We make garden machines and sell them through specialist dealers, who also install and service them. Our customers with large lawns want a robotic lawn mower that steers by RTK satellite positioning, with no boundary wire to bury.

1. We plan for 5,000 mowers a year.
2. One mower keeps a lawn of 5,000 m². It must cover all of it within two days, charging included.
3. It runs for 2 hours on a charge and drives itself onto its station. The station's supply exists: 2.4 A at up to 25.2 V. Its contact head will be made to suit the mower.
4. It cuts at least 250 mm wide. The cutting height is set from the controls, over at least 25 to 70 mm.
5. It climbs slopes of 40%.
6. It is at most 820 mm long, 620 mm wide and 350 mm high, and weighs no more than 20 kg.
7. It lives outdoors all season in sun and rain, and is hosed down: IPX5.
8. It notices obstacles ahead before touching them, also at dusk. If it does touch something, from any side, it must know. Driving into a wall at full speed must not damage it.
9. The blades stop within 2 seconds when the mower is lifted or when somebody presses its stop control. One broken wire must not disable that control.
10. It must pass EN 50636-2-107 for robotic mowers.
11. One person carries it with both hands, in grips that belong to the body.
12. A dealer can change blades, wheel drives and battery with ordinary hand tools.

**Design reasoning**

**What the lawn and the slope ask for**

I allow 17.4 kg, or 171 N. On a 40% slope 63 N of that pulls downhill, and grass drag at a tenth of the wheel load adds 16 N. The wheels must push with 79 N.

For the area I choose a 300 mm cut at 0.64 m/s, which is 690 m² an hour. If 30% is lost to overlap and turns, 5,000 m² takes 10.3 hours of mowing. That means six runs with five charges of 2.5 hours between them, about 23 hours in all. A 250 mm cut would need about 27 hours. The wider one leaves more time for rain.

**Two driven wheels, two casters**

Two rear wheels drive, and the difference of their speeds steers. Four driven wheels would grip better. But each gear motor weighs 1.14 kg, so two more bring the mower to 19.7 kg before the front wheels grow, and four fixed wheels scuff the turf in every turn.

The drive wheels are 250 mm across. Each needs 79 N / 2 × 0.125 m = 4.9 N m on the slope. A 45 W brushless motor with a 64:1 planetary gearbox gives 5.5 N m continuously and 9 N m at its peak, at 49 rpm. About 70% of the weight rests on these wheels, or 60 N each. The tyre's middle overhangs the outer of two bearings, 10 mm apart, by 19.5 mm, so that bearing carries 60 × 29.5 / 10 = 177 N, which is little for its 15 × 28 × 7 size, rated at over 2 kN static.

Each front caster turns on a bent 10 mm stainless stem in two 6000 bearings. Their towers stand outside the sealed room, so no swivel needs a watertight seal. The stem is sized for a kerb, where both motors at peak push one caster with 2 × 9 / 0.125 = 144 N. Over 84 mm that is 12 N m, or 123 MPa against about 205 for soft 304. A kerb hit at full speed loads it more and has to be worked out.

**Loose blades on a disc**

A rigid steel bar of 250 × 40 × 2 mm would store about 30 J at 2,600 rpm, all of it behind one blow. Instead, five blades of 35 × 18 × 0.6 mm swing on a plastic disc. Each weighs about 2.6 g, is held out by about 26 N of spin, and folds back when it hits a stone.

The disc sits directly on a 100 W brushless motor, which gives 0.3 N m. The blade circle lies about 120 mm inside the hem at the sides and further in at the nose, to keep feet away. Skids on the front of the blade shield lift the mower over roots that pass under the hem.

**Raising the cutter through a watertight floor**

The blade motor hangs in a cup that slides on two 8 mm rods, from 20 to 80 mm of cut. A Tr10 × 2 screw moves it and locks itself, so no brake is needed. An EPDM bellows closes the gap between cup and tub, under a steel ring with eight screws.

The bushes span 32 mm over their flanges. The screw stands 69 mm behind the spindle, with the rods nearly halfway. The screw's lever to the rods is then 34 mm, and the slide jams only at a friction of 32 / (2 × 34) = 0.47. With rods beside the spindle it would jam at 0.23.

The unit weighs about 2 kg, so raising it takes roughly 50 N with friction. The axis is rated at 100 N. At a screw efficiency of 0.3 that is 0.11 N m on the screw and, through 2:1 gears, about 0.055 N m on a motor that gives 0.2.

**A shell that feels what it touches**

Switches behind a bumper would leave blind sides. Here the whole shell floats on four coil-spring posts. A magnet under the left hand pocket moves over a three-axis Hall sensor inside the lid, and 2 mm in any direction counts as a bump.

After 4 mm, rubber buffers at nose or tail meet horns on the tub. When the shell stops at a wall, about 13.8 kg of chassis runs on with 2.8 J. Two buffers of 72 N/mm take 2.6 J in 6 mm more, and the posts, together about 18 N/mm, take 0.9 J.

Lifting raises the shell 8 mm on its plungers, and Hall switches read this through the lid. Four lift springs at full stroke give 48 N and the shell weighs about 35 N, together far less than the mower's 171 N. The signal therefore comes before the mower leaves the ground.

**One dry box**

Tub and lid enclose battery, main board, radio and radar. A 4 mm silicone cord in a 3 mm groove seals them, under 18 screws. Post and bump sensors read through the plastic, and leads pass in sealed M12 plugs or glands.

The station's 25.2 V sets six lithium cells in series. Three such rows give 21.6 V and 6 Ah, or 130 Wh: 2.2 hours at an estimated average of 60 W. The pack lies low between the wheel motors, with the main board on its clamp.

The antenna stands on a ground plane under the plastic roof. The camera looks out of the nose between two rows of white LEDs, and the radar backs it up. Sprung bronze contacts ramp along the docking direction, so driving in presses them on.

The stop button opens two separate contacts, each on its own pair of cores. Either one, or a broken core, clears a hardware latch that stops the lift and shorts the windings of the other motors, which brakes them.

**Making 5,000 a year**

The outer panels are moulded in ASA for the sun. Thermoforming would need cheaper tools, but cannot form the screw bosses and the channel-shaped tabs on their backs. The tub is glass-filled polypropylene, with two slides for the gear-motor seats. The lid is PC-ABS. These moulds ask for draft and even walls, mostly 2.5 to 4 mm.

Blades, bellows ring, ground plane and contacts are stamped. The blade hub is turned, because the disc must run true. Bellows, boots and rim gasket are compression moulded. Motors, gearboxes, bearings, battery, camera, radar and radio are bought.

**Assembly and service**

The tub takes main switch, gear motors, casters and wheels, then bellows, cutter and bridge, then modules, battery and main board. The lid is fitted with its posts, plugged in and screwed down. The shell is built aside, plugged in and snapped onto four balls. Hub, disc and blades go on last, from below.

The leads let the lid rise 150 mm and the shell 270 mm while still plugged in.

**Check against the brief**

1. Volume: met; 5,000 a year is about 20 mowers a working day, and a mould makes hundreds of parts a day.
2. 5,000 m² in two days: met by calculation, about 23 of 48 hours, with room for the slower end of each charge; to be tested on a real lawn.
3. 2 hours and docking: not shown yet. 130 Wh / 60 W leaves only 8% to spare, on an estimated load and a new pack. Both are to be tested, and the pack needs cells of higher capacity if it falls short. The pack takes the supply's 25.2 V and 2.4 A, though the diode in its charging lead leaves it slightly short of full.
4. Cut: met, 300 mm wide (250 asked) and 20 to 80 mm high (25 to 70 asked).
5. 40% slope: torque met, 4.9 of 5.5 N m. Grip needs a friction of about 0.6, so wet grass is to be tested; if the wheels slip, the tyres need coarser lugs.
6. Size and mass: met, about 731 × 562 × 311 mm and 17.4 kg, of 820 × 620 × 350 mm and 20 kg.
7. IPX5 and a season outdoors: to be tested. The polypropylene of wheels and casters and the polycarbonate of the light lenses need UV-stabilised grades.
8. Obstacles, bumps and the wall: sensing to be tested. Head-on, buffers and posts can take 3.5 J against the chassis's 2.8 J, but the wheels push on until they stop, at their peak with 144 N × 10 mm = 1.4 J more, which is too much. The shell needs 12 mm of travel, where buffers and posts take 5.9 J; posts and gaps must allow it, and the wall is to be tested too.
9. Blade stop: about 1.6 seconds estimated; to be tested. The broken-wire demand is met for the stop button's four cores.
10. EN 50636-2-107: to be tested.
11. Carrying: not met yet. There are two pockets, at 85 N each, but the centre of gravity, 0.3 × 417 = 125 mm ahead of the axle, lies about 40 mm behind their finger lips, so the mower hangs tail-low and can slip from the hands. The pockets must move back about 110 mm, which brings the lips' middle from 238 to 125 mm ahead of the axle. There the wheel arches rise as high as the lips, so the pockets must open upward; their room beside the wheels has to be worked out, and carrying tested.
12. Service: met for the blades. Wheel drives and battery stay open until a dealer can reach the retainers named below, which will hold the shell. Blades come off with one screw each and a gear motor with four, after its wheel, once shell and lid are off to unplug it.

**Weak spots still open**

- On the slope the shell sags about 1.5 mm by estimate, about half of it play in the posts. That is close to the 2 mm that count as a bump. Softer posts would give false alarms. The controller must allow for the sag by the tilt it measures; how is still to be worked out.
- A blow on one corner loads one buffer more than the other, and sideways there is no rubber at all. Before release the corner blow must be calculated and the sides given buffers. At full wheel speed a turn on the spot would sweep the nose at 1.5 m/s, so the controller must turn slowly.
- The battery comes out only after shell, lid, main board and clamp.

**Not yet fit to be carried or to meet a wall**

The chassis hangs on snap joints when carried. The rear ones bear about 42 N each and hold an estimated 110 N at worst. With the weight on one side, one would bear 84 N before any jerk, and the chassis could fall on someone's feet. A screwed retainer must lock each ball into its bowl; how a dealer reaches it has to be worked out.

None of this is in the model that follows: retainers, moved pockets, longer shell travel and side buffers all hold up its release.

design.py (build123d, millimetres) builds the pieces and their assembly, and ends with product, the parts list, where each made piece names the folder of its shop programs. Its other words: bodies: what moves as one, the first standing still; joins: how the copies of a body hold; joints: a tree, each at 0 in the pose drawn; stops: copies that meet at the end of a range; loops: pins that close a linkage; couples: gears, screws, belts and cables; followers: pushed along until they touch; rolls: how it runs on the floor; springs: their two ends; cables: drawn only; order: each copy with the way it comes from, and how far; show: about six seconds of the product at work; along: threaded on before the wire is fixed; slings: cloth or cord fast to two bodies; bends: pressed aside as the other moves; yearly: how many are made in a year; spec: the ratings, loads, sizes and flows of such a product; drives: what moves each axis. Part 1 of 4:

FILE: design.py
"""Robotic lawn mower with RTK guidance. The origin lies on the ground under the rear axle; the nose points to -y, the left side is +x."""
import math
from collections import namedtuple
from functools import cache
from itertools import accumulate

from build123d import *
from build123d.topology.two_d import BRepBuilderAPI_MakeFace


# ---------------------------------------------------------------- sizes of the outside
# The left half of the skin, as stations from the nose round to the tail. Each station runs from the hem up to the roof opening and is
# (blend to its neighbours, 0 for a gentle curve; then one point x, y, z on each of these lines, whose blends stand in LINE_BLEND):
#         hem              crest             ledge             shoulder          foot              belt              eave              roof             opening
LINE_BLEND = (0, 10, 16, 26, 10, 20, 44, 0, 0)
STATIONS = [
    (0, (0, -540, 52), (0, -546, 100), (0, -542, 124), (0, -535, 180), (0, -506, 189), (0, -453, 221), (0, -445, 287), (0, -405, 293), (0, -368, 298)),
    (0, (40, -540, 52), (40, -546, 101), (40, -542, 124), (40, -535, 180), (38, -506, 189), (34, -453, 221), (28, -445, 287), (25, -405, 293), (16, -368, 298)),
    (0, (85, -538, 52), (85, -544, 108), (84, -540, 124), (82, -534, 180), (80, -505, 189), (62, -453, 221), (51, -445, 285), (44, -405, 292), (28, -367, 298)),
    (14, (128, -532, 52), (128, -538, 118), (125, -533, 123), (123, -528, 179), (123, -500, 191), (81, -454, 222), (65, -443, 281), (56, -402, 290), (35, -363, 298)),
    (10, (162, -524, 52), (163, -530, 122), (156, -521, 125), (153, -519, 177), (147, -512, 187), (122, -477, 234), (81, -443, 277), (68, -398, 288), (38, -356, 299)),
    (0, (202, -507, 52), (204, -511, 126), (188, -501, 129), (184, -502, 173), (171, -495, 181), (154, -481, 219), (112, -434, 272), (84, -385, 288), (39, -341, 302)),
    (0, (240, -479, 52), (240, -480, 131), (211, -472, 137), (207, -470, 171), (193, -460, 183), (180, -448, 221), (143, -404, 276), (90, -350, 294), (40, -318, 305)),
    (0, (259, -436, 52), (253, -432, 136), (220, -418, 151), (212, -414, 182), (202, -406, 196), (191, -394, 226), (163, -355, 284), (92, -310, 301), (41, -290, 308)),
    (22, (264, -392, 52), (254, -385, 141), (223, -328, 146), (211, -356, 192), (199, -344, 206), (189, -330, 231), (164, -308, 290), (93, -270, 305), (42, -260, 310)),
    (18, (267, -345, 52), (261, -343, 91), (214, -280, 106), (206, -322, 193), (195, -318, 206), (187, -303, 235), (164, -280, 294), (93, -250, 307), (42, -243, 311)),
    (0, (273, -260, 52), (265, -255, 101), (216, -215, 115), (210, -220, 202), (190, -215, 216), (181, -215, 247), (161, -205, 303), (94, -195, 310), (43, -195, 311)),
    (30, (277, -194, 52), (269, -184, 110), (225, -165, 123), (220, -117, 211), (187, -120, 227), (176, -124, 258), (155, -130, 308), (95, -130, 311), (45, -130, 311)),
    (34, (279, -160, 52), (273, -158, 116), (268, -137, 180), (258, -96, 271), (171, -88, 277), (166, -88, 285), (154, -88, 302), (95, -88, 309), (47, -88, 310)),
    (8, (281, -124, 52), (279, -116, 90), (271, -18, 220), (258, -14, 275), (172, -14, 278), (165, -14, 287), (152, -14, 297), (96, -14, 305), (52, -26, 307)),
    (0, (277, 40, 56), (275, 42, 110), (271, 52, 236), (258, 50, 277), (172, 48, 277), (165, 48, 286), (152, 48, 291), (97, 44, 298), (54, 35, 302)),
    (0, (269, 112, 60), (270, 114, 120), (267, 114, 246), (253, 110, 274), (172, 112, 275), (165, 110, 283), (150, 105, 288), (97, 90, 292), (54, 76, 296)),
    (0, (258, 160, 62), (264, 170, 150), (262, 168, 240), (246, 158, 266), (168, 148, 270), (158, 142, 277), (140, 134, 283), (90, 114, 287), (50, 92, 292)),
    (0, (205, 174, 64), (208, 183, 150), (205, 180, 232), (193, 171, 260), (132, 158, 266), (122, 151, 273), (106, 141, 280), (70, 121, 285), (38, 98, 291)),
    (0, (90, 177, 64), (90, 185, 150), (88, 182, 228), (84, 174, 258), (60, 160, 266), (54, 152, 273), (46, 141, 280), (34, 122, 285), (20, 99, 291)),
    (0, (0, 177, 64), (0, 185, 150), (0, 182, 228), (0, 174, 258), (0, 160, 266), (0, 152, 273), (0, 141, 280), (0, 122, 285), (0, 99, 291)),
]
SIDES = (1, -1)  # left, right
SKIN_WALL, SEAM = 3.4, 0.7
SEAT_FLARE = 0.7  # the panels lie in seats that open upward by this slope
HEM = 57
# Side view outlines: y, z, corner radius.
UNDER_HEM = [(-570, HEM + 1.5), (-440, HEM), (-90, HEM), (80, 69), (200, 72), (200, 30), (-570, 30)]
FRONT_SEAM = [(-432, 33), (-469, 131, 8), (-473, 144, 20), (-484, 163, 25), (-504, 173.5, 25), (-570, 174.5), (-570, 33)]
REAR_SEAM = [(10, 168), (45, 233, 6), (126, 246, 60), (210, 249), (210, 33), (60, 33)]
ARCH = [(-96, 40), (-38, 166, 80), (2, 204, 45), (122, 202.5, 24), (130, 140, 120), (86, 40)]
POCKET_HEAD = [(-352, 219), (-314, 277, 18), (-140, 291), (-140, 190), (-352, 190)]
POCKET_SILL = [(-343, 228), (-166, 251, 6), (-143, 320), (-560, 320), (-560, 150), (-343, 150)]
POCKET_LIP = ((156, -163, 278), (161, -312, 266))  # the lower edge of the red lip inside the pocket
# Seams on the skin, as runs of points x, y, z; each run ends where the next begins.
FLANK_SEAM = [[(142, -493, 207), (164, -474, 210), (178, -452, 213), (191, -396, 221), (189, -341, 230)],
              [(189, -341, 230), (199, -339, 205)],
              [(199, -339, 205), (194, -289, 210), (191, -211, 218), (186, -128, 231)],
              [(186, -128, 231), (177, -112, 255), (167, -97, 281)],
              [(167, -97, 281), (167, -40, 283), (167, 30, 283), (166, 100, 281)],
              [(166, 100, 281), (140, 112, 286), (102, 108, 288)],
              [(102, 108, 288), (96, 30, 299), (91, -100, 309), (89, -230, 308), (87, -330, 297), (88, -375, 289), (96, -417, 279), (107, -438, 269), (121, -461, 248), (142, -493, 207)]]
TRIM_FRONT = [(168, -158, 277), (163, -154, 290), (155, -151, 301), (142, -149, 307)]
TRIM_CREST = [(142, -149, 307), (153, -122, 303), (158, -95, 296), (156, -25, 295), (152, 50, 291), (146, 135, 283)]
# Plan outlines: x, y, corner radius.
ROOF_OPENING = [(44, -376, 10), (51, -250, 400), (54, -60, 30), (64, -35, 20), (64, 108, 16)]
TOP_PANEL_CROWN = [(-390, 290.5), (-280, 310, 500), (-130, 310.5, 1200), (-30, 306.5)]  # side view
TOP_PANEL_END, TOP_PANEL_WALL = -48, 2.8
# Front view outlines: x, z, corner radius.
CAMERA_WINDOW = [(67, 191, 5), (85, 224, 30), (79, 279, 24), (0, 284, 300)]
CAMERA_RECESS = [(81, 221.5, 10), (76.5, 276.5, 21), (0, 281.5, 300)]
SURROUND_FACE = [(-508, 188), (-454, 221, 6), (-449, 255, 60), (-441, 287)]  # side view
SURROUND_BACK, SURROUND_WALL = -432, 2.5
CAMERA_Z, BEZEL, BEZEL_FRONT, CAMERA_GLASS = 249, (127, 43, 15), -443, (92, 22, 7)
BEZEL_NOTCH = 11  # parts the rings beside the lenses
BEZEL_SCREWS = 53  # each side of the middle
CAMERA_GASKET, BEZEL_SEAT = 1.5, 1  # the foam behind the bezel, free and squeezed
BAND = [(0, 55), (212, 55), (202, 79, 20), (189, 95, 4), (0, 95)]
BAND_DEPTH, GROOVE_DEPTH, GROOVE_WIDTH, GROOVE_LENGTH, GROOVE_PITCH, GROOVE_Z = 0.8, 2, 2.6, 28, 75, 75
PORT_Y, PORT_Z, PORT_LEAN = -540, 140, 7.5  # middle of the charging opening, and the lean of the nose there
PORT_MOUTH, PORT_THROAT = (136, 62, 11), (110, 48, 8)
LINER_Y, LINER_SCREWS = -513, 72
TAIL_LIGHT, TAIL_LIGHT_Z, TAIL_Y, TAIL_LIGHT_Y, TAIL_LIGHT_SCREWS = (140, 16, 7), 205, 183, 171, 80
# Fixings of the outside
FRAME_Z, FRAME_WALL = 272, 3.2  # top of the handle frame's plate
FRAME_PLAN = [(134, -384, 12), (150, -345, 20), (150, -120, 20), (166, -60, 20), (166, 55, 12), (142, 84, 12), (67, 84, 6), (67, TOP_PANEL_END, 12)]
POCKET_X, POCKET_Y, POCKET_FLOOR, BRACE_Z = 112, (-346, -150), 219, 283
SHELL_BOSSES = [(72, -318), (74, -190), (76, -70), (80, 62)]
PANEL_BOSSES = [(122, -366), (101, -250), (126, -136), (107.5, -106), (125, 15)]
TRIM_BOSSES = [(171, -295, POCKET_FLOOR), (169, -205, POCKET_FLOOR), (159, 35, FRAME_Z)]
TOP_PANEL_BOSSES = [(28, -335), (28, -75)]
SURROUND_BOSS = (48, -412)
FRONT_TABS = [(105, -506, 158), (165, -495, 158)]  # x, the face that the bumper's boss meets, z
REAR_TABS = [(55, 161, 228), (170, 158, 228)]
CORNER_WEB = (237, -450, 94)  # likewise, for the screw that holds the front bumper's lower corner
TAB_WIDTH, TAB_THICK, TAB_GUSSET = 18, 2.5, 8
BUFFER_D, BUFFER_LENGTH, BUFFER_FLOOR, BUFFER_GAP = 25, 20, 5, 4
FRONT_HORN, REAR_HORN, HORN_WIDTH = (115, -476, 125), (92, 148, 150), 32  # the middle of the face that a buffer meets
BUMP_AT, BUMP_MAGNET_Z = (126, -185), 210.5  # the magnet under the left hand pocket, whose place the bump board reads through the lid
TIE_Y, TIE_TOP, TIE_WIDTH, FLANK_TIE_Y, FLANK_TIE_WIDTH = -165, 306.8, 24, -70, 13  # bars under the panels, which stiffen the shell and carry its melt across the openings
ROOF_TIE = [(0, TIE_TOP - SKIN_WALL), (49, TIE_TOP - SKIN_WALL), (55, 309), (0, 309)]
FLANK_TIE = [(89.5, 305.2), (93.4, 305.2), (95.3, 302.5), (164.5, 278.65), (166.15, 281), (167.6, 281), (168.6, 277), (164.5, 275), (94.5, 299.2)]

# ---------------------------------------------------------------- sizes of the running gear
WHEEL_D, TYRE_WIDTH, TYRE_INNER_X, LUGS, LUG_HEIGHT, LUG_LENGTH, LUG_WIDTH = 250, 30, 211, 12, 8, 10, 11
AXLE_Z = WHEEL_D / 2
RIM_R, WHEEL_WALL, WHEEL_RIBS = 112, 4, 12
COVER_FACE, COVER_WALL = [(46, 51), (100, 38, 60), (113.5, 31.3)], 2.4  # radius, and height over the tyre's inner side
COVER_WINDOW, COVER_WINDOWS = [(49, -24, 3), (96, -31, 6), (103, 0, 90), (96, 31, 6), (49, 24, 3), (55, 0, 40)], 4
WHEEL_TURN = -3
HUB_FLOOR, HUB_HEX, HUB_HOLE, HUB_SEAT, SHAFT_END = 37, 13, 6.5, 11, 33
COVER_SCREW_R, COVER_SCREW_Z = 76, 30
COLLAR_FOOT, CAP_FINGERS, CAP_FINGER, CAP_BARB = 40.2, 4, (8, 1.5), 0.5  # the hub cap snaps behind the cover's collar
CASTER_D, CASTER_WIDTH, CASTER_X, CASTER_Y, CASTER_TRAIL = 90, 46, 163, -437, 20
CASTER_SWIVEL = {1: -22, -1: -6}
CASTER_SCREW_R, CASTER_SCREW_Z, CASTER_POCKETS, CASTER_TURN = 32, 4, 10, 15
STEM_D, STEM_BEND = 10, 15
STEM_PATH = [(0, 0, 183), (0, 0, 109), (35, 8, 93), (35, CASTER_TRAIL, CASTER_D / 2), (-23.5, CASTER_TRAIL, CASTER_D / 2)]
STEM_THREAD, COLLAR_D, COLLAR_LENGTH, PIN_D, PIN_AT = 15, 14, 8, 3, 4
STEM_CHAMFER, SLEEVE_BORE, SLEEVE_CHAMFER = 0.6, 10.1, 0.3
BEARING_D, BEARING_WIDTH, BEARING_PLAY = 26, 8, 0.3  # 6000; the spacers are so much longer than the moulded shoulders between the bearings
TOWER_FOOT, AXLE_SPACER = 129, 5
SEAT_X, SEAT_BORE, GEARBOX_FLANGE, GEARBOX_SCREWS, GEAR_RATIO = 190, 46, 6, 24, 64
GEARBOX_LENGTH, WHEEL_MOTOR_LENGTH = 46, 62

# ---------------------------------------------------------------- sizes of the chassis
Screw = namedtuple("Screw", "clear pilot boss")
BIG, SMALL = Screw(4.8, 3.4, 8.6), Screw(3.4, 2.35, 6.2)  # holes and bosses for 4.2 and 2.9 mm screws in plastic
LEG_FOOT, PRESS = 15, 0.08  # PRESS: how much smaller a moulded seat is than its bearing or bush, which a shoulder and a nut or shaft also shut in
TUB_PLAN = [(120, -408, 22), (150, -370, 22), (150, -110, 20), (180, -80, 20), (180, 70, 22), (160, 128, 22)]
TUB_WALL, TUB_DRAFT, RIM_Z, RIM_WIDTH = 4, 2, 170, 21
TUB_BOTTOM, DECK_BOTTOM, TUB_STEP = 78, 118, -50  # under the battery, over the cutter, and the step between them
TUB_FLOOR, DECK_FLOOR = TUB_BOTTOM + TUB_WALL, DECK_BOTTOM + TUB_WALL
GROOVE_IN, GROOVE_OUT, GASKET_GROOVE, GASKET_CORD = 1, 6, 3, 4  # the gasket's groove, from the wall, and its round cord
RIM_BOSS_Z = 157
LID_SCREWS = [(62, -422.5), (148, -396), (164.5, -315), (164.5, -220), (164.5, -125), (194.5, -50), (194.5, 50), (140, 142.5), (45, 142.5)]
STEM_SPACER = RIM_Z - TOWER_FOOT - 2 * BEARING_WIDTH
LID_WALL, LID_TOP = 3.5, 205
HUMP, HUMP_TOP = (176, 212, 30, 0, -204), 257
TOWER, TOWER_TOP = (100, 126, 14, 0, 31), 272
LID_SOCKETS = {"camera": (-32, -345), "charge": (0, -345), "front light": (32, -345), "tail light": (-80, 104)}  # sealed M12 sockets, each with a coding or a number of pins of its own
SOCKET_HOLE, SOCKET_NUT, PLUG_BEND, PLUG_ARM = 16.2, 3, 27.5, 29  # the plug's bend counts from the socket's flange
ANTENNA_GLAND, KEYPAD_GLAND, VENT, GLAND_HOLE, SEAL_GAP, GLAND_NUT = (42, -118, HUMP_TOP), (0, 62), (75, 103), 12.2, 1, 2.8
SWITCH_Z, SWITCH_CASE, SWITCH_PIVOT, SWITCH_THROW, SWITCH_NUT = 105, (29, 19, 20), 7.8, 26, 2.5
BATTERY, BATTERY_Y, BATTERY_TOP, BATTERY_LEAD, PAD_THICK = (130, 70, 73), 29, 158, 45, 4
PAD = (BATTERY[0] + 0.6, BATTERY[1] + 0.6, 4.3)
CLAMP_LEGS, CLAMP_FOOT, CLAMP_WALL = [(58, -25), (58, 83)], 111, 3
BOARD_THICK = 1.6
MAIN_BOARD, MAIN_BOARD_AT = (190, 130), (0, 29, 168)
MAIN_BOARD_HOLES, BOARD_RESTS = [(x, y) for x in (-89, 0, 89) for y in (-59, 59)], [(91, 0), (91, 32), (47, 61), (50, -61)]
SOCKETS = {"battery": (84, 4), "charge": (-84, 4), "left phases": (62, -54), "right phases": (-62, -54), "blade phases": (14, -54), "left Hall": (38, -56), "right Hall": (-38, -56),
           "blade Hall": (-17, -56), "lift": (-84, 26), "height": (-84, 44), "post 1": (86, 24), "post 2": (-70, 56), "post 3": (86, 41), "post 4": (-54, 56), "stop": (16, 56),
           "keypad": (-16, 56), "vision": (68, 56), "radio": (50, 56), "front light": (33, 56), "tail light": (-36, 56), "bump": (-70, 42)}  # on the main board
HALL_BOARD, HALL_SCREWS, HALL_GAP = (50, 22), 20, 2.5
BUMP_BOARD, BUMP_SCREWS = (62, 22), 26
HALL_SOCKET, HEIGHT_SOCKET = (0, -7), (0, 24)  # each on the back of its board
FRONT_LIGHT_LEAD, TAIL_LIGHT_LEAD, CORE_PITCH = (49.5, -9.5), (0, 0), 4.2  # where the two cores of a light's lead are soldered in
FRONT_LIGHT_BOARD, TAIL_LIGHT_BOARD, CAMERA_NOSE, CAMERA_EAR = (116, 34, 10), (144, 18, 2), (84, 18, 5), 2.5
TAIL_FLANGE, TAIL_WELL, TAIL_POTTING = 2, 6, 5  # well and potting count from the flange's back
MODULE_Z, MODULE_EAR = 131, 2
VISION_AT, VISION, VISION_HOLES = (0, -342), (96, 54, 22), [(x, y) for x in (-54, 54) for y in (-21, 21)]
RADIO_AT, RADIO, RADIO_HOLES = (111, -225), (48, 76, 16), [(x, y) for x in (-18, 18) for y in (-43, 43)]
RADAR_AT, RADAR, RADAR_HOLES = (-64, -388), (64, 14, 34), [(-38, 0), (38, 0)]  # off the middle, so that it looks past the charging contacts
ANTENNA_AT, PLANE_D, PLANE_THICK, PLANE_Z, ANTENNA_SCREW_R = (0, -225), 100, 0.8, 265, 30
NOSE_SCREW, NOSE_WIDTH, NOSE_HEAD, NOSE_TIP, NOSE_BOTTOM, NOSE_WALL = (26, -422.5), 33, 41, -486, 116, 3
CONTACT_Y, CONTACT_Z, CONTACT_PILOT, CONTACT_WIDTH, CONTACT_THICK, CONTACT_RADIUS, CONTACT_HEEL = -469, 148, 2.4, 14, 0.5, 1.5, 5
CONTACT_LEGS, CONTACT_BENDS = (10, 22, 5), (13, -35)  # foot, ramp and tip, and the bends between them, outward
NOSE_DRAFT = 0.6
CONSOLE, CONSOLE_TOP, CONSOLE_WALL, CONSOLE_LEGS = (106, 132, 17, 0, 31), 291, 2.5, [(38.5, 32), (38.5, 78)]
STOP_Y, STOP_CAP, STOP_TOP, STOP_TRAVEL, STOP_STEM, STOP_SLEEVE = -4, (52, 38, 9), 308, 6, 21, 27
STOP_SWITCH, STOP_BUSH, STOP_PLUNGER = (30, 16, 30), 10, (7, 18)  # its case, the length of its M12 bush, and its plunger's diameter and height
KEYPAD, KEYPAD_Y, KEYPAD_THICK = (56, 52, 5), 58, 1
POSTS = [(88, -358), (122, 60)]
POST_WELL, POST_DEPTH, POST_SCREWS, POST_D, POST_FLAT, BALL_D, BALL_NECK = 24, 23, 21, 15.6, 6.9, 16, 8.6
POST_WIRE, POST_COIL, POST_PITCH, POST_TURNS, SPIGOT_LENGTH = 3.2, 13.4, 4, 7.5, 9
CAP_THICK, POST_SEAT, POST_SPRING, LIFT_SPRING = 3, 8, 33.4, 18  # the seat counts from the lid's top
BALL_Z = FRAME_Z - FRAME_WALL - BALL_D / 2
SHELL_LIFT, SHELL_FLOAT = 8, 10
CAP_NECK, BOOT_R, BOOT_WALL, BOOT_CUFFS = 21, (10, 13.5), 1.2, (19.8, 14.7)
BOWL_SCREWS, BOWL_WIDTH, BOWL_THICK, BOWL_COLLAR, BOWL_FOOT = 16, 28, 1.6, 3, -8.3
BOWL_FINGERS, BOWL_SLOT = 6, 3
BOWL_BARB, BARB_Z, BARB_ANGLE, BALL_SHOULDER = 1.5, -4.6, 75, -3.1
MAGNET_D, MAGNET_SEAT, MAGNET_THICK = 10, 10.3, 5
Coil = namedtuple("Coil", "wire outer turns free fitted")
COILS = {"lift": Coil(1.2, 22, 3, 28, LIFT_SPRING), "stop": Coil(1.4, 29.6, 3, 44, STOP_TOP - CONSOLE_WALL - TOWER_TOP)}

# ---------------------------------------------------------------- sizes of the cutting unit. Its heights count from the blades' underside.
CUT_D, CUT_LOW, CUT_HIGH, CUT_HEIGHT, CUTTER_Y = 300, 20, 80, 50, -225
BLADES, BLADE_R, BLADE_LENGTH, BLADE_WIDTH, BLADE_THICK, BLADE_HOLE, BLADE_BEVEL = 5, 125, 35, 18, 0.6, 5.8, 20
BLADE_REACH = math.sqrt((CUT_D / 2) ** 2 - (BLADE_WIDTH / 2) ** 2) - BLADE_R
BLADE_LAND, SHOULDER = 0.05, 1.2
DISC_R, DISC_Z, DISC_WALL, DISC_BORE, DISC_SCREW_R = 136, 8, 3, 14, 15
HUB_SPIGOT, HUB_FLANGE, HUB_BODY, HUB_BORE = 13.9, 42, 20, 8  # diameters
HUB_Z, HUB_WASHER = (8.5, 11, 17, 29), 3  # spigot, flange, body, top
KEY, KEY_Z, KEY_SEAT, KEYWAY, SPINDLE_END = (2, 12), 21, 2.8, 5, 9.5  # DIN 6885 A 2 x 2 x 12; seat and keyway count from the axis
SHIELD_D, SHIELD_Z, CUP_Z, CUP_WALL, CUP_D, CUP_TOP, MOTOR_SCREW_R = 320, 27, 30, 3, 72, 143, 20
SKIRT_Z, SKIDS, SKID_PITCH, SKID_TOP = 6, 11, 10, 35  # at the lowest cut the skids reach up to the hem
BLADE_MOTOR_D, BLADE_MOTOR_LENGTH, BLADE_MOTOR_PILOT = 57, 75, 25
FACE_SEAL, SEAL_GROOVE = (47.8, 53.4), 1.55  # the groove for an O-ring 48 x 2, and the depth of all such grooves
WELL_D, WELL_TOP, RING_SCREW_R, RING_THICK, RING_BORE = 108, 147, 63.5, 2.5, 81
RING_D, RING_EAR, RING_ANGLES = WELL_D + 11, 4.5, (17, 67)  # two screws in each quarter, clear of rods, lead screw and height board
BELLOWS_WALL, BELLOWS_SQUEEZE, BELLOWS_FOLDS, BELLOWS_R, NECK = 1.5, 0.3, 4, (39, 53), 10
BEAD_R, BEAD, BEAD_SQUEEZE = WELL_D / 2 + 2, 1.2, 0.6  # the half-round bead on the bellows' flange
RING_Z = WELL_TOP + BELLOWS_WALL + BEAD - BEAD_SQUEEZE
GUIDE_X, GUIDE_Y, SCREW_Y, MAGNET_Y = 61, 35, 69, -54  # from the spindle; the rods stand halfway between load and screw, so that the slide cannot jam
GUIDE_D, GUIDE_TOWER = 8, 30
GUIDE_FOOT = CUT_LOW + CUP_TOP - GUIDE_TOWER - 1  # the bushes' flanges stop on the rods' sockets
GUIDE_HEAD = CUT_HIGH + CUP_TOP + 1
LEAD, NUT_SCREWS, NUT_FLANGE, JOURNAL, JOURNAL_FLAT = 2, 10.5, 3.5, 6, 2.2  # Tr10 x 2
BRIDGE_Z, BRIDGE_WALL, BRIDGE_FOOT, BRIDGE_LEGS = 233, 3, 150, [(54, CUTTER_Y - 60), (54, CUTTER_Y + 60)]
GUIDE_LENGTH = BRIDGE_Z - BRIDGE_WALL - DECK_FLOOR - 0.5
GEAR_TEETH, PINION_TEETH, GEAR_Z, GEAR_WIDTH = 44, 22, 237, 7  # module 1
LIFT_SCREW_Y = CUTTER_Y + SCREW_Y
LIFT_MOTOR_Y, LIFT_MOTOR_SCREWS = LIFT_SCREW_Y + (GEAR_TEETH + PINION_TEETH) / 2, 8.5
HEIGHT_BOARD, HEIGHT_BOARD_Y, HEIGHT_CLAMP_Y = (28, 120), -289, -279
HEIGHT_BOARD_TOP = DECK_FLOOR + HEIGHT_BOARD[1]

# ---------------------------------------------------------------- sketches and features that many pieces share
SUB, KEEP = Mode.SUBTRACT, Mode.INTERSECT
FRONT = Plane.XZ  # sketches as seen from the nose: x, z, and height along -y
SIDE = Plane.YZ  # sketches as seen from the left: y, z, and height along x


def tan(degrees):
    return math.tan(math.radians(degrees))


def polar(radius, degrees):
    return radius * math.cos(math.radians(degrees)), radius * math.sin(math.radians(degrees))


def circle_of(radius, count, start=0):
    return [polar(radius, start + k * 360 / count) for k in range(count)]


def both(points):
    """These places on the left, each followed by its twin on the right."""
    return [(side * p[0], *p[1:]) for p in points for side in SIDES]


def whole(corners):
    """An outline from the corners of its left half."""
    return [*corners, *((-c[0], *c[1:]) for c in reversed(corners) if c[0])]


def oblong(width, length, radius=0, x=0, y=0):
    return [(x + a * width / 2, y + b * length / 2, radius) for a, b in ((1, -1), (1, 1), (-1, 1), (-1, -1))]


def sketch(corners, z=0, grow=0, on=Plane.XY):
    """The face inside corners (u, v) or (u, v, radius), offset outward by grow, at the height z over a plane."""
    points = [Vector(c[0], c[1], z) for c in corners]
    hand = math.copysign(1, sum(a.cross(b).Z for a, b in zip(points, points[1:] + points[:1])))
    turns = []
    for k, corner in enumerate(corners):
        into, out = (points[k] - points[k - 1]).normalized(), (points[(k + 1) % len(points)] - points[k]).normalized()
        at = points[k] + (into + out).cross(Vector(0, 0, hand)) * (grow / (1 + into.dot(out)))
        if len(corner) > 2 and corner[2]:
            radius = max(corner[2] + grow * math.copysign(1, into.cross(out).Z * hand), 0.3)
            half = math.acos(into.dot(out)) / 2
            turns.append((at - into * radius * math.tan(half), at + (out - into).normalized() * radius * (1 / math.cos(half) - 1), at + out * radius * math.tan(half)))
        else:
            turns.append((at,))
    edges = []
    for turn, following in zip(turns, turns[1:] + turns[:1]):
        edges += [Edge.make_three_point_arc(*turn)] if len(turn) > 1 else []
        edges += [Edge.make_line(turn[-1], following[0])] if (turn[-1] - following[0]).length > 1e-6 else []
    return on.location * Face(Wire(edges))


def prism(corners, z0, z1, draft=0, grow=0, on=Plane.XY, edge=0):
    """An outline drawn from z0 to z1. It narrows toward z1 by the draft, and its edge there is rounded."""
    way = on.z_dir * (z1 - z0)
    solid = Solid.extrude(sketch(corners, z0, grow, on), way)
    if draft:
        solid = solid.draft([face for face in solid.faces() if abs(face.normal_at().dot(on.z_dir)) < 0.5], Plane(on.origin + on.z_dir * z0, z_dir=way), draft)
    return solid.fillet(edge, solid.faces().sort_by(Axis((0, 0, 0), way))[-1].edges()) if edge else solid


def profile(corners):
    """A half section (radius, z), to revolve about Z."""
    return sketch(corners, on=Plane.XZ)


def turned(corners):
    return Solid.revolve(profile(corners), 360, Axis.Z)


def peg(d, z0, z1, draft=1):
    """A round of diameter d at z0 that narrows toward z1: a boss, or the pin that cores a hole."""
    return turned([(0, z0), (d / 2, z0), (d / 2 - abs(z1 - z0) * tan(draft), z1), (0, z1)])


def pilot(d, mouth, floor):
    """A cored screw hole with a lead-in, from its mouth to its floor."""
    way = math.copysign(1, floor - mouth)
    return turned([(0, mouth), (d / 2 + 0.45, mouth), (d / 2 + 0.05, mouth + way * 0.5), (d / 2 + 0.05 - abs(floor - mouth) * tan(0.6), floor), (0, floor)])


def rib(a, b, z0, z1, thick=2.2, draft=0.6):
    """A rib from a to b in plan, with its root at z0."""
    a, b = Vector(a), Vector(b)
    side = (b - a).normalized().cross(Vector(0, 0, thick / 2))
    return prism([tuple(p)[:2] for p in (a + side, b + side, b - side, a - side)], z0, z1, draft)


def placed(shape, places, on=Plane.XY):
    return [on.location * Location(Vector(p)) * shape for p in places]


def pattern(shape, count, start=0):
    return [Rot(0, 0, start + k * 360 / count) * shape for k in range(count)]


def add_bosses(places, tip, root, floor, screw, on=Plane.XY):
    """Screw bosses from their tip to their root, cored as far as floor."""
    add(placed(peg(screw.boss, tip, root, -1), places, on))
    add(placed(pilot(screw.pilot, tip, floor), places, on), mode=SUB)


def shifted(points, by):
    return [(x + by[0], y + by[1]) for x, y in points]


def rod(d, z0, z1):
    return turned([(0, z0), (d / 2, z0), (d / 2, z1), (0, z1)])


def ring(bore, d, z0, z1):
    return turned([(bore / 2, z0), (d / 2, z0), (d / 2, z1), (bore / 2, z1)])


def seat(d, mouth, floor, lead=0.5):
    """A straight bore with a lead-in, from its mouth to its floor."""
    return turned([(0, mouth), (d / 2 + lead, mouth), (d / 2, mouth + math.copysign(lead, floor - mouth)), (d / 2, floor), (0, floor)])


def deep_seat(d, mouth, floor, land=2.9):
    """A moulded seat: it grips on a straight land at its floor, and is drafted from there to its lead-in."""
    way, wide = math.copysign(1, floor - mouth), d / 2 + (abs(floor - mouth) - land) * tan(0.55)
    return turned([(0, mouth), (wide + 0.5, mouth), (wide, mouth + way * 0.4), (d / 2, floor - way * land), (d / 2, floor), (0, floor)])


def hexagon(flats):
    return circle_of(flats / math.sqrt(3), 6)


def flatted(d, flat, z0, z1):
    """A round with one flat, so far from its axis toward +x."""
    return rod(d, z0, z1) - prism(oblong(d, 2 * d, 0, flat + d / 2), z0, z1)


def add_holes(places, d, z0, z1, on=Plane.XY):
    """Clearance holes of diameter d at z0, which widen toward z1."""
    add(placed(peg(d, z0, z1, -1), places, on), mode=SUB)


def add_legs(places, top, foot, wall):
    """Hollow legs under a plate, each with a screw in its floor."""
    add(placed(peg(LEG_FOOT, foot, top, -2), places))
    add(placed(peg(LEG_FOOT - 2 * wall, foot + wall, top, -2), places), mode=SUB)
    add_holes(places, BIG.clear, foot, foot + wall)


# ---------------------------------------------------------------- the skin
def blended(points, blends):
    """The poles of a curve along these corners: each blend begins so far before and after its corner."""
    poles = []
    for k, (point, blend) in enumerate(zip(points, blends)):
        if blend:
            before, after = (point + (near - point) * min(blend / (near - point).length, 0.4) for near in (points[k - 1], points[k + 1]))
            poles += [before, point, after]
        else:
            poles.append(point)
    return poles


@cache
def net(depth):
    """The poles of the skin, so far under its outside."""
    if not depth:
        stations = [blended([Vector(p) for p in s[1:]], LINE_BLEND) for s in STATIONS]
        return list(zip(*(blended(line, [s[0] for s in STATIONS]) for line in zip(*stations))))
    outer, inner = net(0), []
    for i, station in enumerate(outer):
        inner.append([])
        for j, p in enumerate(station):
            ways = [((outer[i + a][j] - p).cross(station[j + b] - p) * a * b).normalized() for a in (-1, 1) for b in (-1, 1) if 0 <= i + a < len(outer) and 0 <= j + b < len(station)]
            mean = sum(ways, Vector()) / len(ways)
            q = p - mean * (depth / max(mean.dot(mean), 0.6))
            inner[-1].append(Vector(q.X if p.X else 0, q.Y, q.Z))
    return inner


def sheet(poles):
    """The cubic B-spline face over a net of poles."""
    surface = Face.make_surface_from_array_of_points([[(0, 0, 0), (0, 1, 0)], [(1, 0, 0), (1, 1, 0)]]).geom_adaptor()
    surface.IncreaseDegree(3, 3)
    for insert, count in ((surface.InsertUKnot, len(poles) - 3), (surface.InsertVKnot, len(poles[0]) - 3)):
        for k in range(1, count):
            insert(k / count, 1, 1e-9)
    for i, row in enumerate(poles):
        for j, pole in enumerate(row):
            surface.SetPole(i + 1, j + 1, pole.to_pnt())
    return Face(BRepBuilderAPI_MakeFace(surface, 1e-6).Face())


@cache
def face_at(depth):
    return sheet(net(depth))


@cache
def skin():
    """The left half of the skin as one wall, from which shell, bumpers, panels and trims are cut."""
    borders = lambda poles: (poles[0], poles[-1], [row[0] for row in poles], [row[-1] for row in poles])
    rims = [sheet([[a + (b - a) * k / 3 for k in range(4)] for a, b in zip(*pair)]) for pair in zip(borders(net(0)), borders(net(SKIN_WALL)))]
    return Solid(Shell([face_at(0), face_at(SKIN_WALL), *rims])).fix()


def side_of(solid, knife, point):
    """Cuts a solid in two along a surface, and gives the part nearer to the point."""
    return min(solid.split(knife, Keep.ALL), key=lambda part: min((corner.center() - Vector(point)).length for corner in part.vertices()))


def up_to_skin(feature, point, depth=SKIN_WALL / 2):
    """A boss, rib or recess that ends so deep in the skin's wall; the point lies at its other end."""
    return side_of(feature, face_at(depth), point)


def seam(runs, shift):
    """The surface along which a panel is parted from its seat. The panel lies left of the runs; shift moves the cut toward the seat."""
    points = [Vector(p) for run in runs for p in run[:-1]] + [Vector(runs[-1][-1])] * (runs[-1][-1] != runs[0][0])
    closed, count = runs[-1][-1] == runs[0][0], len(points)
    rulings = {}
    for k, p in enumerate(points):
        steps = [points[(j + 1) % count] - points[j % count] for j in (k - 1, k) if closed or 0 <= j < count - 1]
        normals = [Vector(step.Y, -step.X).normalized() for step in steps]
        out = (normals[0] + normals[-1]) / (1 + normals[0].dot(normals[-1]))
        rulings[tuple(p)] = [p + out * (shift + SEAT_FLARE * rise) + Vector(0, 0, rise) for rise in (-7, 3.5)]
    faces = []
    for run in runs:
        lengths = [0, *accumulate(math.dist(a, b) for a, b in zip(run, run[1:]))]
        faces.append(Face.make_surface_from_curves(*(Edge.make_spline([rulings[p][k] for p in run], parameters=lengths) for k in (0, 1))))
    return Shell(faces) if len(faces) > 1 else faces[0]


def mirrored_whole(half):
    """A piece from its left half."""
    faces = [face for face in half.faces() if any(corner.X > 0.01 for corner in face.vertices())]
    return Solid(Shell(faces + [face.mirror(Plane.YZ) for face in faces])).fix()


def across(corners, grow=0, inner=-5):
    """A side view outline, drawn through the left half."""
    return prism(corners, inner, 300, grow=grow, on=SIDE)


def add_skin_bosses(places):
    """Screw bosses that hang from the skin, each down to x, y, z."""
    for x, y, foot in places:
        roof = face_at(SKIN_WALL).find_intersection_points(Axis((x, y, foot), (0, 0, 1)))[0][0].Z
        add(up_to_skin(Pos(x, y) * peg(BIG.boss, foot, roof + 14, -1), (x, y, foot)))
        add(Pos(x, y) * pilot(BIG.pilot, foot, roof - 0.3), mode=SUB)


def add_bumper_bosses(places, screw, wings=0):
    """Level screw bosses behind the nose or the tail, each from the skin to x, y, z. wings: the span of two crossed ribs."""
    for x, foot, z in places:
        wall = min((hit[0].Y for hit in face_at(SKIN_WALL).find_intersection_points(Axis((x, foot, z), (0, 1, 0)))), key=lambda y: abs(y - foot))
        place, beyond = FRONT.location * Pos(x, z), -wall - math.copysign(22, foot)
        boss = peg(screw.boss, -foot, beyond, -1)
        if wings:
            boss = (boss + pattern(rib((-wings / 2, 0), (wings / 2, 0), -foot, beyond, 1.8, -0.55), 4)[:2]).solid()
        add(up_to_skin(place * boss, (x, foot, z)))
        add(place * pilot(screw.pilot, -foot, -wall + math.copysign(0.3, foot)), mode=SUB)


def buffer_foot(horn):
    """Where a buffer stands on its bumper."""
    x, y, z = horn
    return x, y + math.copysign(BUFFER_GAP + BUFFER_LENGTH, y), z


def add_tab(plan, x, y, z):
    """A wall that hangs from the shell, forked for a bumper's screw at x, y, z."""
    add(up_to_skin(prism(plan, z - 7, z + 80, -0.6, -8 * tan(0.6)), (x, y, z)))
    add(prism([(x - 2.5, z - 8), (x + 2.5, z - 8), (x + 2.25, z + 1.2), (x, z + 3.4), (x - 2.25, z + 1.2)], -y - 5, -y + 5, on=FRONT), mode=SUB)


def camera_window(grow=0):
    """The opening in the scoop, as the mould's slide draws it toward the nose."""
    return prism(whole(CAMERA_WINDOW), 600, 421, 1, grow + (600 + BEZEL_FRONT) * tan(1), FRONT)


@cache
def shell_wall():
    with BuildPart() as half:
        add(side_of(skin(), seam(FLANK_SEAM, SEAM / 2), STATIONS[0][1]))
        add([across(UNDER_HEM), across(FRONT_SEAM, SEAM / 2), across(REAR_SEAM, SEAM / 2), across(ARCH, inner=230)], mode=SUB)
        opening = prism(whole(ROOF_OPENING), 320, 280, 3, 1)
        add(opening, mode=SUB)
        add((prism(ROOF_TIE, 0, 300, on=FRONT) & rib((-5, TIE_Y), (70, TIE_Y), 312, 300, TIE_WIDTH, 5)) - (opening & prism(oblong(200, 100, 0, 0, TIE_Y), TIE_TOP, 320)))
        add(prism(FLANK_TIE, 0, 300, on=FRONT) & rib((80, FLANK_TIE_Y), (180, FLANK_TIE_Y), 310, 270, FLANK_TIE_WIDTH, 1.5))
        add_skin_bosses([(*p, FRAME_Z) for p in SHELL_BOSSES + [SURROUND_BOSS]])
        side, deep = TAB_WIDTH / 2, TAB_THICK + TAB_GUSSET
        for x, y, z in FRONT_TABS + REAR_TABS:  # each tab is a channel
            add_tab([(x + u, y - math.copysign(v, y)) for u, v in whole([(side, 0), (side, deep), (side - 2, deep), (side - 2, TAB_THICK)])], x, y, z)
        x, y, z = CORNER_WEB
        add_tab(oblong(44, TAB_THICK, 0, x + 14, y + TAB_THICK / 2), x, y, z)
    return mirrored_whole(half.part)


@cache
def make_shell():
    with BuildPart() as shell:
        add(shell_wall())
        add([camera_window(), Pos(0, TIE_Y) * rod(BIG.clear, TIE_TOP - 5, TIE_TOP + 1)], mode=SUB)
    return shell.part


def port_plane():
    return Plane((0, PORT_Y, PORT_Z), (1, 0, 0), (0, -1, tan(PORT_LEAN)))


@cache
def make_front_bumper():
    with BuildPart() as half:
        add(skin())
        add(across(FRONT_SEAM, -SEAM / 2), mode=KEEP)
        add(across(UNDER_HEM), mode=SUB)
        band = prism(BAND, 480, 560, on=FRONT)
        add(up_to_skin(band, (0, -700, GROOVE_Z), BAND_DEPTH), mode=SUB)
        grooves = [band & prism(oblong(GROOVE_WIDTH, GROOVE_LENGTH, 0, k * GROOVE_PITCH, GROOVE_Z), 520, 552, on=FRONT) for k in range(3)]
        add([up_to_skin(groove, (0, -900, GROOVE_Z), GROOVE_DEPTH) for groove in grooves], mode=SUB)
        add_bumper_bosses([*FRONT_TABS, CORNER_WEB], BIG)
        add_bumper_bosses([buffer_foot(FRONT_HORN)], BIG, BUFFER_D - 3)
        add_bumper_bosses([(LINER_SCREWS, LINER_Y, PORT_Z)], SMALL)
    with BuildPart() as bumper:  # the funnel of the charging opening
        add(mirrored_whole(half.part))
        loft([sketch(oblong(*PORT_MOUTH), -2.4, -1.5, port_plane()), sketch(oblong(*PORT_THROAT), -6.5, 2.5, port_plane())], ruled=True)
        loft([sketch(oblong(*PORT_MOUTH), 1, 0, port_plane()), sketch(oblong(*PORT_THROAT), -4.3, 0, port_plane())], ruled=True, mode=SUB)
        loft([sketch(oblong(*PORT_THROAT), -4.3, 0, port_plane()), Pos(0, 6, 0) * sketch(oblong(*PORT_THROAT), -4.3, -0.2, port_plane())], ruled=True, mode=SUB)
    return bumper.part


@cache
def make_rear_bumper():
    with BuildPart() as half:
        add(skin())
        add(across(REAR_SEAM, -SEAM / 2), mode=KEEP)
        add([across(UNDER_HEM), across(ARCH, inner=230)], mode=SUB)
        add_bumper_bosses(REAR_TABS, BIG)
        add_bumper_bosses([buffer_foot(REAR_HORN)], BIG, BUFFER_D - 3)
        add_bumper_bosses([(TAIL_LIGHT_SCREWS, TAIL_LIGHT_Y, TAIL_LIGHT_Z)], SMALL)
        add(prism(oblong(*TAIL_LIGHT, 0, TAIL_LIGHT_Z), 7 - TAIL_Y, -6 - TAIL_Y, 1.5, 0.48, FRONT), mode=SUB)
    with BuildPart() as bumper:
        add(mirrored_whole(half.part))
    return bumper.part


@cache
def flank():
    """What fills the shell's flank window: the red panel and the trim."""
    return min(skin().split(seam(FLANK_SEAM, -SEAM / 2), Keep.ALL), key=lambda part: part.volume)


@cache
def make_left_red_panel():
    (xa, ya, za), (xb, yb, zb) = POCKET_LIP
    with BuildPart() as panel:
        add(side_of(flank() - across(POCKET_HEAD, inner=145), seam([TRIM_FRONT, TRIM_CREST], -SEAM / 2), FLANK_SEAM[0][0]))
        lip = rib((xa, ya), (xb + 0.9, yb - 28), 312, 255, 3, 0.6) - across([(ya + 9, za + 0.7), (yb, zb), (yb - 30, zb), (yb - 30, 250), (ya + 9, 250)])  # it runs on behind the skin
        add(up_to_skin(lip, POCKET_LIP[1]))
        add(up_to_skin(rib((xa + 0.8, ya - 23), PANEL_BOSSES[3], 314, BRACE_Z, 2.6), (*PANEL_BOSSES[2], BRACE_Z)))  # takes the hand's pull from the lip to two screws
        add_skin_bosses([(*p, FRAME_Z) for p in PANEL_BOSSES])
    return panel.part


@cache
def make_left_trim():
    (ya, za), (yb, zb, _) = POCKET_SILL[:2]
    sill = lambda y: za + (y - ya) * (zb - za) / (yb - ya)
    with BuildPart() as trim:
        add(side_of(flank() - across(POCKET_SILL, -2), seam([[(125, -185, 308), *TRIM_CREST]], SEAM / 2), FLANK_SEAM[2][0]))
        shelf = prism([(-325, sill(-325) - 2.6), (-180, sill(-180) - 2.6), (-180, sill(-180) + 1), (-325, sill(-325) + 1)], 163, 200, on=SIDE)
        add(up_to_skin(shelf, (163, -325, za)))
        for x, y, foot in TRIM_BOSSES[:2]:
            add_bosses([(x, y)], foot, sill(y) + 1, sill(y) - 2, BIG)
        add(across(POCKET_SILL), mode=SUB)
        add_skin_bosses(TRIM_BOSSES[2:])
    return trim.part


def make_right_red_panel():
    with BuildPart() as panel:
        mirror(make_left_red_panel(), Plane.YZ)
    return panel.part


def make_right_trim():
    with BuildPart() as trim:
        mirror(make_left_trim(), Plane.YZ)
    return trim.part


def make_top_panel():
    def under_crown(depth):
        return prism([(y, z - depth, *radius) for y, z, *radius in TOP_PANEL_CROWN] + [(-30, 260), (-390, 260)], -70, 70, on=SIDE)
    with BuildPart() as panel:
        add(prism(whole(ROOF_OPENING), 320, 280, 3, 1 - SEAM))
        add(under_crown(TOP_PANEL_WALL), mode=SUB)
        add(across([(TOP_PANEL_END + 1, 325), (TOP_PANEL_END - 1, 275), (150, 275), (150, 325)], inner=-100), mode=SUB)
        for (x, y), crown in zip(both(TOP_PANEL_BOSSES), (300, 300, 308, 308)):
            add_bosses([(x, y)], FRAME_Z, 315, crown - TOP_PANEL_WALL - 0.5, BIG)
        add(under_crown(0), mode=KEEP)
    return panel.part


def make_handle_frame():
    """The two hand pockets, and the plate between them that carries shell, panels and post bowls"""
    under, (front, rear) = FRAME_Z - FRAME_WALL, POCKET_Y
    pocket = oblong(140, rear - front, 22, POCKET_X + 70, (front + rear) / 2)
    plan = whole(FRAME_PLAN)
    with BuildPart() as half:
        add(prism(plan, FRAME_Z, under - 9, 1.5))
        add(prism(plan, under - 9, under, 1.5, -2.4), mode=SUB)
        add(prism(oblong(400, 600, 0, -200, -150), 200, 320), mode=SUB)
        add([prism(pocket, FRAME_Z, POCKET_FLOOR - FRAME_WALL, 2, FRAME_WALL, edge=8), prism(pocket, FRAME_Z, 297, 1, FRAME_WALL)])
        add(prism(pocket, FRAME_Z + 30, POCKET_FLOOR, 2, 30 * tan(2), edge=8 - FRAME_WALL), mode=SUB)
        add([prism([(185, 205), (179, 232), (172, 256), (167, 265), (164, 273), (140, 300), (300, 300), (300, 205)], 130, 360, on=FRONT),
             prism([(184, 205), (177, 234), (168, 250), (151, 269), (140, 280), (300, 280), (300, 205)], -front - 3, 360, on=FRONT)], mode=SUB)  # clear of the skin
        add(across([(-360, 274), (-250, 295), (-200, 295), (-175, BRACE_Z - 1.5), (-130, BRACE_Z - 1.5), (-130, 310), (-360, 310)]), mode=SUB)
        add(prism(oblong(124, 214, 16, 0, -198), FRAME_Z, under, 2), mode=SUB)  # the antenna's sky
        add_holes(SHELL_BOSSES + PANEL_BOSSES + TOP_PANEL_BOSSES + [TRIM_BOSSES[2][:2]], BIG.clear, under, FRAME_Z)
        add_holes([p[:2] for p in TRIM_BOSSES[:2]], BIG.clear, POCKET_FLOOR - FRAME_WALL, POCKET_FLOOR)
        bowls = [(x + side * BOWL_SCREWS, y) for x, y in POSTS for side in SIDES]
        add(placed(peg(SMALL.boss, FRAME_Z, FRAME_Z + 6), bowls))
        add(placed(pilot(SMALL.pilot, under, FRAME_Z + 6), bowls), mode=SUB)
    with BuildPart() as frame:
        add(half.part)
        mirror(about=Plane.YZ)
        add(Pos(BUMP_AT) * peg(MAGNET_D + 4.4, BUMP_MAGNET_Z, POCKET_FLOOR - 1, -1))
        add(Pos(BUMP_AT) * deep_seat(MAGNET_SEAT, BUMP_MAGNET_Z, BUMP_MAGNET_Z + MAGNET_THICK), mode=SUB)
    return frame.part


def make_camera_surround():
    back, (x, y) = SURROUND_BACK + SURROUND_WALL, SURROUND_BOSS
    taper = across([(y + run, FRAME_Z - 1.5 + face * (1.5 - run * tan(0.55))) for run, face in ((-20, 1), (9, 1), (9, -1), (-20, -1))], inner=-100)
    with BuildPart() as surround:
        add(prism([*SURROUND_FACE, (back, 287), (back, 219.5), (-452, 219), (-508, 185)], -90, 90, on=SIDE))
        add(camera_window(-0.4), mode=KEEP)
        add(prism(whole(CAMERA_RECESS), -SURROUND_BACK, 470, -2, -0.3, FRONT), mode=SUB)
        for side in SIDES:  # forked ears, for screws into the shell
            add(prism([(side * x - 8, back - 1), (side * x + 8, back - 1), (side * x + 7.5, y + 7), (side * x + 2.5, y + 7), (side * x + 2.25, y - 3), (side * x - 2.25, y - 3), (side * x - 2.5, y + 7), (side * x - 7.5, y + 7)], FRAME_Z - 4, FRAME_Z + 1) & taper)
        add(prism(oblong(86, 20, 5, 0, CAMERA_Z), -back, -SURROUND_BACK, -2, on=FRONT), mode=SUB)
        add(prism(oblong(9, 8, 1, FRONT_LIGHT_LEAD[0], CAMERA_Z + FRONT_LIGHT_LEAD[1]), -back, -SURROUND_BACK, -2, on=FRONT), mode=SUB)  # for the light's lead
        add(placed(peg(3.2, -back, 449), both([(79.6, 222.6)]), FRONT), mode=SUB)  # cores its corners
        add(placed(peg(SMALL.boss, -SURROUND_BACK, BEZEL_SEAT - SURROUND_BACK, 2), both([(BEZEL_SCREWS, CAMERA_Z)]), FRONT))  # collars that set the gasket's squeeze
        add_holes(both([(BEZEL_SCREWS, CAMERA_Z)]), SMALL.clear, -back, BEZEL_SEAT - SURROUND_BACK, FRONT)
    return surround.part


def make_camera_bezel():
    """The stepped ring round the camera's window, which is also the front light's lens. Its back lies on z = 0."""
    depth, glass = SURROUND_BACK - BEZEL_FRONT, oblong(*CAMERA_GLASS)
    with BuildPart() as bezel:
        add(prism(oblong(*BEZEL), 0, depth - 1.5, 2, edge=2))
        add(prism(oblong(*BEZEL), depth - 1.5, depth - 2.5, 30, -4), mode=SUB)
        add(prism(glass, depth - 2.5, depth, 12, 4.4))
        add(prism(oblong(*BEZEL), 0, depth - 4.3, 2, -2.2), mode=SUB)
        add(prism(glass, depth, depth - 2, 2, 0.25), mode=SUB)
        add(prism(glass, depth, 0, 2, -1.6), mode=SUB)
        add(prism(oblong(2.4, CAMERA_GLASS[1] + 10, 0, BEZEL_NOTCH), depth, depth - 1.2, 5), mode=SUB)
        add_bosses(both([(BEZEL_SCREWS, 0)]), BOARD_THICK, depth - 4, depth - 3.5, SMALL)
    return bezel.part


LIGHT_CORES = [(FRONT_LIGHT_LEAD[0] + side * CORE_PITCH / 2, FRONT_LIGHT_LEAD[1]) for side in SIDES]
GASKET_WINDOW = (CAMERA_NOSE[0] - 0.6, CAMERA_NOSE[1] - 0.6, CAMERA_NOSE[2])
GASKET_HOLES = [(SMALL.boss + 0.3, at) for at in both([(BEZEL_SCREWS, 0)])] + [(1.5, at) for at in LIGHT_CORES]


def make_camera_gasket():
    """Closed-cell foam that shuts the bezel from behind; it hugs the camera's nose and the cores of the light's lead"""
    with BuildPart() as gasket:
        extrude(sketch(oblong(*BEZEL)) - sketch(oblong(*GASKET_WINDOW)), CAMERA_GASKET, (0, 0, 1))
        add([Pos(at) * rod(d, 0, CAMERA_GASKET) for d, at in GASKET_HOLES], mode=SUB)
    return gasket.part


def make_charge_liner():
    """The dark throat behind the charging opening. The face that meets the bumper's bosses lies on z = 0."""
    throat = oblong(*PORT_THROAT)
    with BuildPart() as liner:
        add(prism(oblong(2 * LINER_SCREWS + 12, 58, 10), 0, -2.5, 2))
        add(prism(throat, 0, 26, 1.5, 3))
        add(prism(throat, -2.5, 26, 1.5, 0.8), mode=SUB)
        front = lambda z: LINER_Y - PORT_Y - 7.2 - z * tan(PORT_LEAN)
        add(prism([(-40, front(-40)), (40, front(40)), (40, 40), (-40, 40)], -90, 90, on=SIDE), mode=SUB)
        add_holes(both([(LINER_SCREWS, 0)]), SMALL.clear, 0, -2.5)
    return liner.part


def tail_well(top):
    """The room behind the lens in which its board lies."""
    return prism(oblong(*TAIL_LIGHT_BOARD), -TAIL_FLANGE, -TAIL_FLANGE - top, -1, 0.3)

def make_tail_lens():
    """The face that meets the bumper's bosses lies on z = 0. The board is potted in the well behind it"""
    depth = TAIL_Y - TAIL_LIGHT_Y
    with BuildPart() as lens:
        add(prism(oblong(2 * TAIL_LIGHT_SCREWS + 12, TAIL_LIGHT_BOARD[1] + 7, 5), 0, -TAIL_FLANGE, 2))
        add([prism(oblong(*TAIL_LIGHT), 0, depth, 1.5, 0.2), prism(oblong(*TAIL_LIGHT_BOARD), -TAIL_FLANGE, -TAIL_FLANGE - TAIL_WELL, 1, 2.1)])
        add([prism(oblong(*TAIL_LIGHT), -TAIL_FLANGE, depth - 2, 1.5, -1.7), tail_well(TAIL_WELL)], mode=SUB)
        add_holes(both([(TAIL_LIGHT_SCREWS, 0)]), SMALL.clear, 0, -TAIL_FLANGE)
    return lens.part


# ---------------------------------------------------------------- the chassis
MODULE_SCREWS = shifted(VISION_HOLES, VISION_AT) + shifted(RADIO_HOLES, RADIO_AT) + shifted(RADAR_HOLES, RADAR_AT)
FLANGE_SCREWS = [(a * GEARBOX_SCREWS, b * GEARBOX_SCREWS) for a in SIDES for b in SIDES]
RING_TURNS = sorted(turn + side * angle for turn in (0, 180) for side in SIDES for angle in RING_ANGLES)
RING_SCREWS = [polar(RING_SCREW_R, angle) for angle in RING_TURNS]
GUIDES = both([(GUIDE_X, CUTTER_Y + GUIDE_Y)])
REAR_WALL = Plane((0, TUB_PLAN[-1][1] - (RIM_Z - SWITCH_Z) * tan(TUB_DRAFT), SWITCH_Z), (0, tan(TUB_DRAFT), 1), (0, 1, -tan(TUB_DRAFT)))  # its outside, at the main switch


def tub_outline(grow, z):
    return sketch(whole(TUB_PLAN), z, grow)


def tub_hull(inset):
    """The outside of the tub, or with an inset the room in it."""
    deck, floor = DECK_BOTTOM + inset, TUB_BOTTOM + inset
    step = [(-450, deck), (TUB_STEP - 4 + inset, deck, 10 + inset), (TUB_STEP + inset, floor, 12 - inset), (200, floor), (200, 40), (-450, 40)]
    hull = prism(whole(TUB_PLAN), RIM_Z, TUB_BOTTOM - 5, TUB_DRAFT, -inset) - prism(step, -250, 250, on=SIDE)
    level = [face for face in hull.faces() if abs(face.normal_at().X) < 1e-6 and face.bounding_box().size.X > 330 and face.center().Z < deck + 1 and face.center().Y < 100]
    return hull.fillet(7 - inset, [edge for face in level for edge in face.edges() if sum(edge in other.edges() for other in level) == 1])


def horns():
    """The left pair of the channels under the rim that the shell's buffers meet."""
    (x, y, z), (rear_x, rear_y, rear_z), half, root = FRONT_HORN, REAR_HORN, HORN_WIDTH / 2, RIM_Z - 1
    foot, rear_foot = z - BUFFER_D / 2 - 1, rear_z - BUFFER_D / 2 - 1
    front = prism([(x - half, -400), (x - half, y, 5), (x + half, y, 5), (x + half, -417.5), (x - 7, -404), (x - 7, -400)], root, foot, 0.6, (root - z) * tan(0.6))
    front -= [prism(oblong(HORN_WIDTH - 6.6, 100, 2, x, y + 53.3), root, foot, -0.6), prism([(y + 8, foot), (-424, 134), (-390, 134), (-390, foot)], 0, 200, on=SIDE)]
    rear = prism(oblong(HORN_WIDTH, 40, 5, rear_x, rear_y - 20), root, rear_foot, 0.6, (root - rear_z) * tan(0.6)) - prism(oblong(HORN_WIDTH - 6.4, 60, 2, rear_x, rear_y - 33.2), root, rear_foot, -0.6)
    return [front, prism(oblong(HORN_WIDTH + 2, -417 - y, 6, x, (y - 419) / 2), RIM_Z, RIM_Z - 3.8, 2), rear]
